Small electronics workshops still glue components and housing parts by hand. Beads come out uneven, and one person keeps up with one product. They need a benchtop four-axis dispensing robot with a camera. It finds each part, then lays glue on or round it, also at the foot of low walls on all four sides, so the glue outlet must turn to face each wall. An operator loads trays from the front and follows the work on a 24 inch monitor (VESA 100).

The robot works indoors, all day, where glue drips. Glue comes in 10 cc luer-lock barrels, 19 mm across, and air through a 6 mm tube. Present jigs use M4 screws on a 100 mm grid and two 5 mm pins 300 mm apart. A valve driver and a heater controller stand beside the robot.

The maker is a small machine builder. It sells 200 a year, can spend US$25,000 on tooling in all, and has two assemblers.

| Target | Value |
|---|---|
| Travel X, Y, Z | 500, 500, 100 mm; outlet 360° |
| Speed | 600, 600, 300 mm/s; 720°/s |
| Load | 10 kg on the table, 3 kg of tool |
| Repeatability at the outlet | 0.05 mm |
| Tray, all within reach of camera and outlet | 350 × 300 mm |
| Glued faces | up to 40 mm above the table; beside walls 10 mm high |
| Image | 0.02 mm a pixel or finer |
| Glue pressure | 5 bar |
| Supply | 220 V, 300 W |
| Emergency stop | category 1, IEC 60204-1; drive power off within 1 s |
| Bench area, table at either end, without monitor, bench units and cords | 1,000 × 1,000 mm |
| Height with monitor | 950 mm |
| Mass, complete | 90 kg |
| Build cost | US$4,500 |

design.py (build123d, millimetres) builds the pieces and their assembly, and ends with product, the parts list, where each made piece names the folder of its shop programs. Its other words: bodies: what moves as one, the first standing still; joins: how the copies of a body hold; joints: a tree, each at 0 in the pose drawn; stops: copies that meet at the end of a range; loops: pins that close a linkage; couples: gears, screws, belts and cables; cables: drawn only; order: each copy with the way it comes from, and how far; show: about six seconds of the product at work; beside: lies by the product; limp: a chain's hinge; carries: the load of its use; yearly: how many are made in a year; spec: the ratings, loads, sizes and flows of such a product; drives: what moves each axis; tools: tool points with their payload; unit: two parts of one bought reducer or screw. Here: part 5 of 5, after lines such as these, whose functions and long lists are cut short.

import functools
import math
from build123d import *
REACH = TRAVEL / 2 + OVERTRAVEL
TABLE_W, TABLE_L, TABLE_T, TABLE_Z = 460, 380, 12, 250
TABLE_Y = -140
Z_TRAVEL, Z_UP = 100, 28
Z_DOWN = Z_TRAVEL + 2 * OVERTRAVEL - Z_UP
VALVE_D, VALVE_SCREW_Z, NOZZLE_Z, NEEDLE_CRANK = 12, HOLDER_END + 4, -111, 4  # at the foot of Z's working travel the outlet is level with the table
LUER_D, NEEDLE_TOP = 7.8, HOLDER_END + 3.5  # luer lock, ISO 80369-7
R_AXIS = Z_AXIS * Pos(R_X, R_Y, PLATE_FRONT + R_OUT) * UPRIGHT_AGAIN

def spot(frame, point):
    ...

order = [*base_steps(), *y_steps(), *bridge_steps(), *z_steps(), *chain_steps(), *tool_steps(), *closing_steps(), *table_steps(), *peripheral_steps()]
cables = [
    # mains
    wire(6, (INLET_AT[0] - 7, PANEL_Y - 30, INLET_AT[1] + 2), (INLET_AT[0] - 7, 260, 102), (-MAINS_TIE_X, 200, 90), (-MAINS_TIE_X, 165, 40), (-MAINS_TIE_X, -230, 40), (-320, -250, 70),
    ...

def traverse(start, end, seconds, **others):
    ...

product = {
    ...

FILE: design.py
    "stops": [
        {"joint": "y", "at": -REACH - TABLE_Y, "between": ["Saddle-1", "Buffer-1"]}, {"joint": "y", "at": REACH - TABLE_Y, "between": ["Saddle-1", "Buffer-3"]},
        {"joint": "x", "at": 0, "between": ["Carriage-1", "Buffer-5"]}, {"joint": "x", "at": 2 * REACH, "between": ["Carriage-1", "Buffer-7"]},
        {"joint": "z", "at": Z_UP, "between": ["Z slide-1", "Buffer-9"]}, {"joint": "z", "at": -Z_DOWN, "between": ["Z slide-1", "Buffer-10"]},
    ],
    # Rated is half of the motor's holding torque, which is what a stepper keeps at speed; peak is the holding torque less losses.
    # Y takes 17 kg to 3 m/s2 with 61 N, and Z lifts its 7 kg with 86 N; at rest Z asks 0.21 N m of the brake.
    "drives": [
        {"joint": "y", "by": ["Stator-1", "Rotor-1"], "rated": 100, "peak": 195, "speed": 600},
        {"joint": "x", "by": ["Stator-2", "Rotor-2"], "rated": 100, "peak": 195, "speed": 600},
        {"joint": "z", "by": ["Brake stator-1", "Brake rotor-1"], "rated": 170, "peak": 330, "speed": 300, "brake": True},
        {"joint": "r", "by": ["R stator-1", "R rotor-1"], "rated": 0.6, "peak": 1.1, "speed": 720},
    ],
    "tools": [{"on": "Valve holder-1", "at": spot(R_AXIS, (0, 0, NOZZLE_Z)), "payload_kg": 3}, {"on": "Table-1", "at": [0, TABLE_Y, TABLE_Z], "payload_kg": 10}],
    "carries": [{"on": ["Table-1"], "newtons": 100}],
    "beside": ["Jet driver-1", "Keyboard-1", "Mouse-1"],
    "cables": cables,
    "order": order,
    "show": [
        *traverse(0, 6, 1.2, y=(0, 150), z=(0, -10)),
        {"light": True, "seconds": 0.5},
        *traverse(6, 2, 0.9, y=(150, 90), z=(-10, -70), r=(0, 180)),
        *traverse(2, 7, 0.8), {"move": {"r": 90}, "seconds": 0.2},
        {"move": {"y": 320}, "seconds": 0.7}, {"move": {"r": 0}, "seconds": 0.2},
        *traverse(7, 2, 0.8), {"move": {"r": -90}, "seconds": 0.2},
        {"move": {"y": 90}, "seconds": 0.7},
        {"move": {"z": 25}, "seconds": 0.5},
        *traverse(2, 0, 0.7, y=(90, 0), z=(25, 0), r=(-90, 0)),
    ],
    "spec": {"grams": 68000, "volts": 220, "watts": 300, "hot": {"Jet valve-1": 55},
             "flows": [{"of": "glue", "bar": 5, "in": spot(R_AXIS, (0, 0, 0)), "out": spot(R_AXIS, (0, 0, NEEDLE_TOP + 2)), "bore": 1.5}]},  # from the barrel to the valve's outlet
}
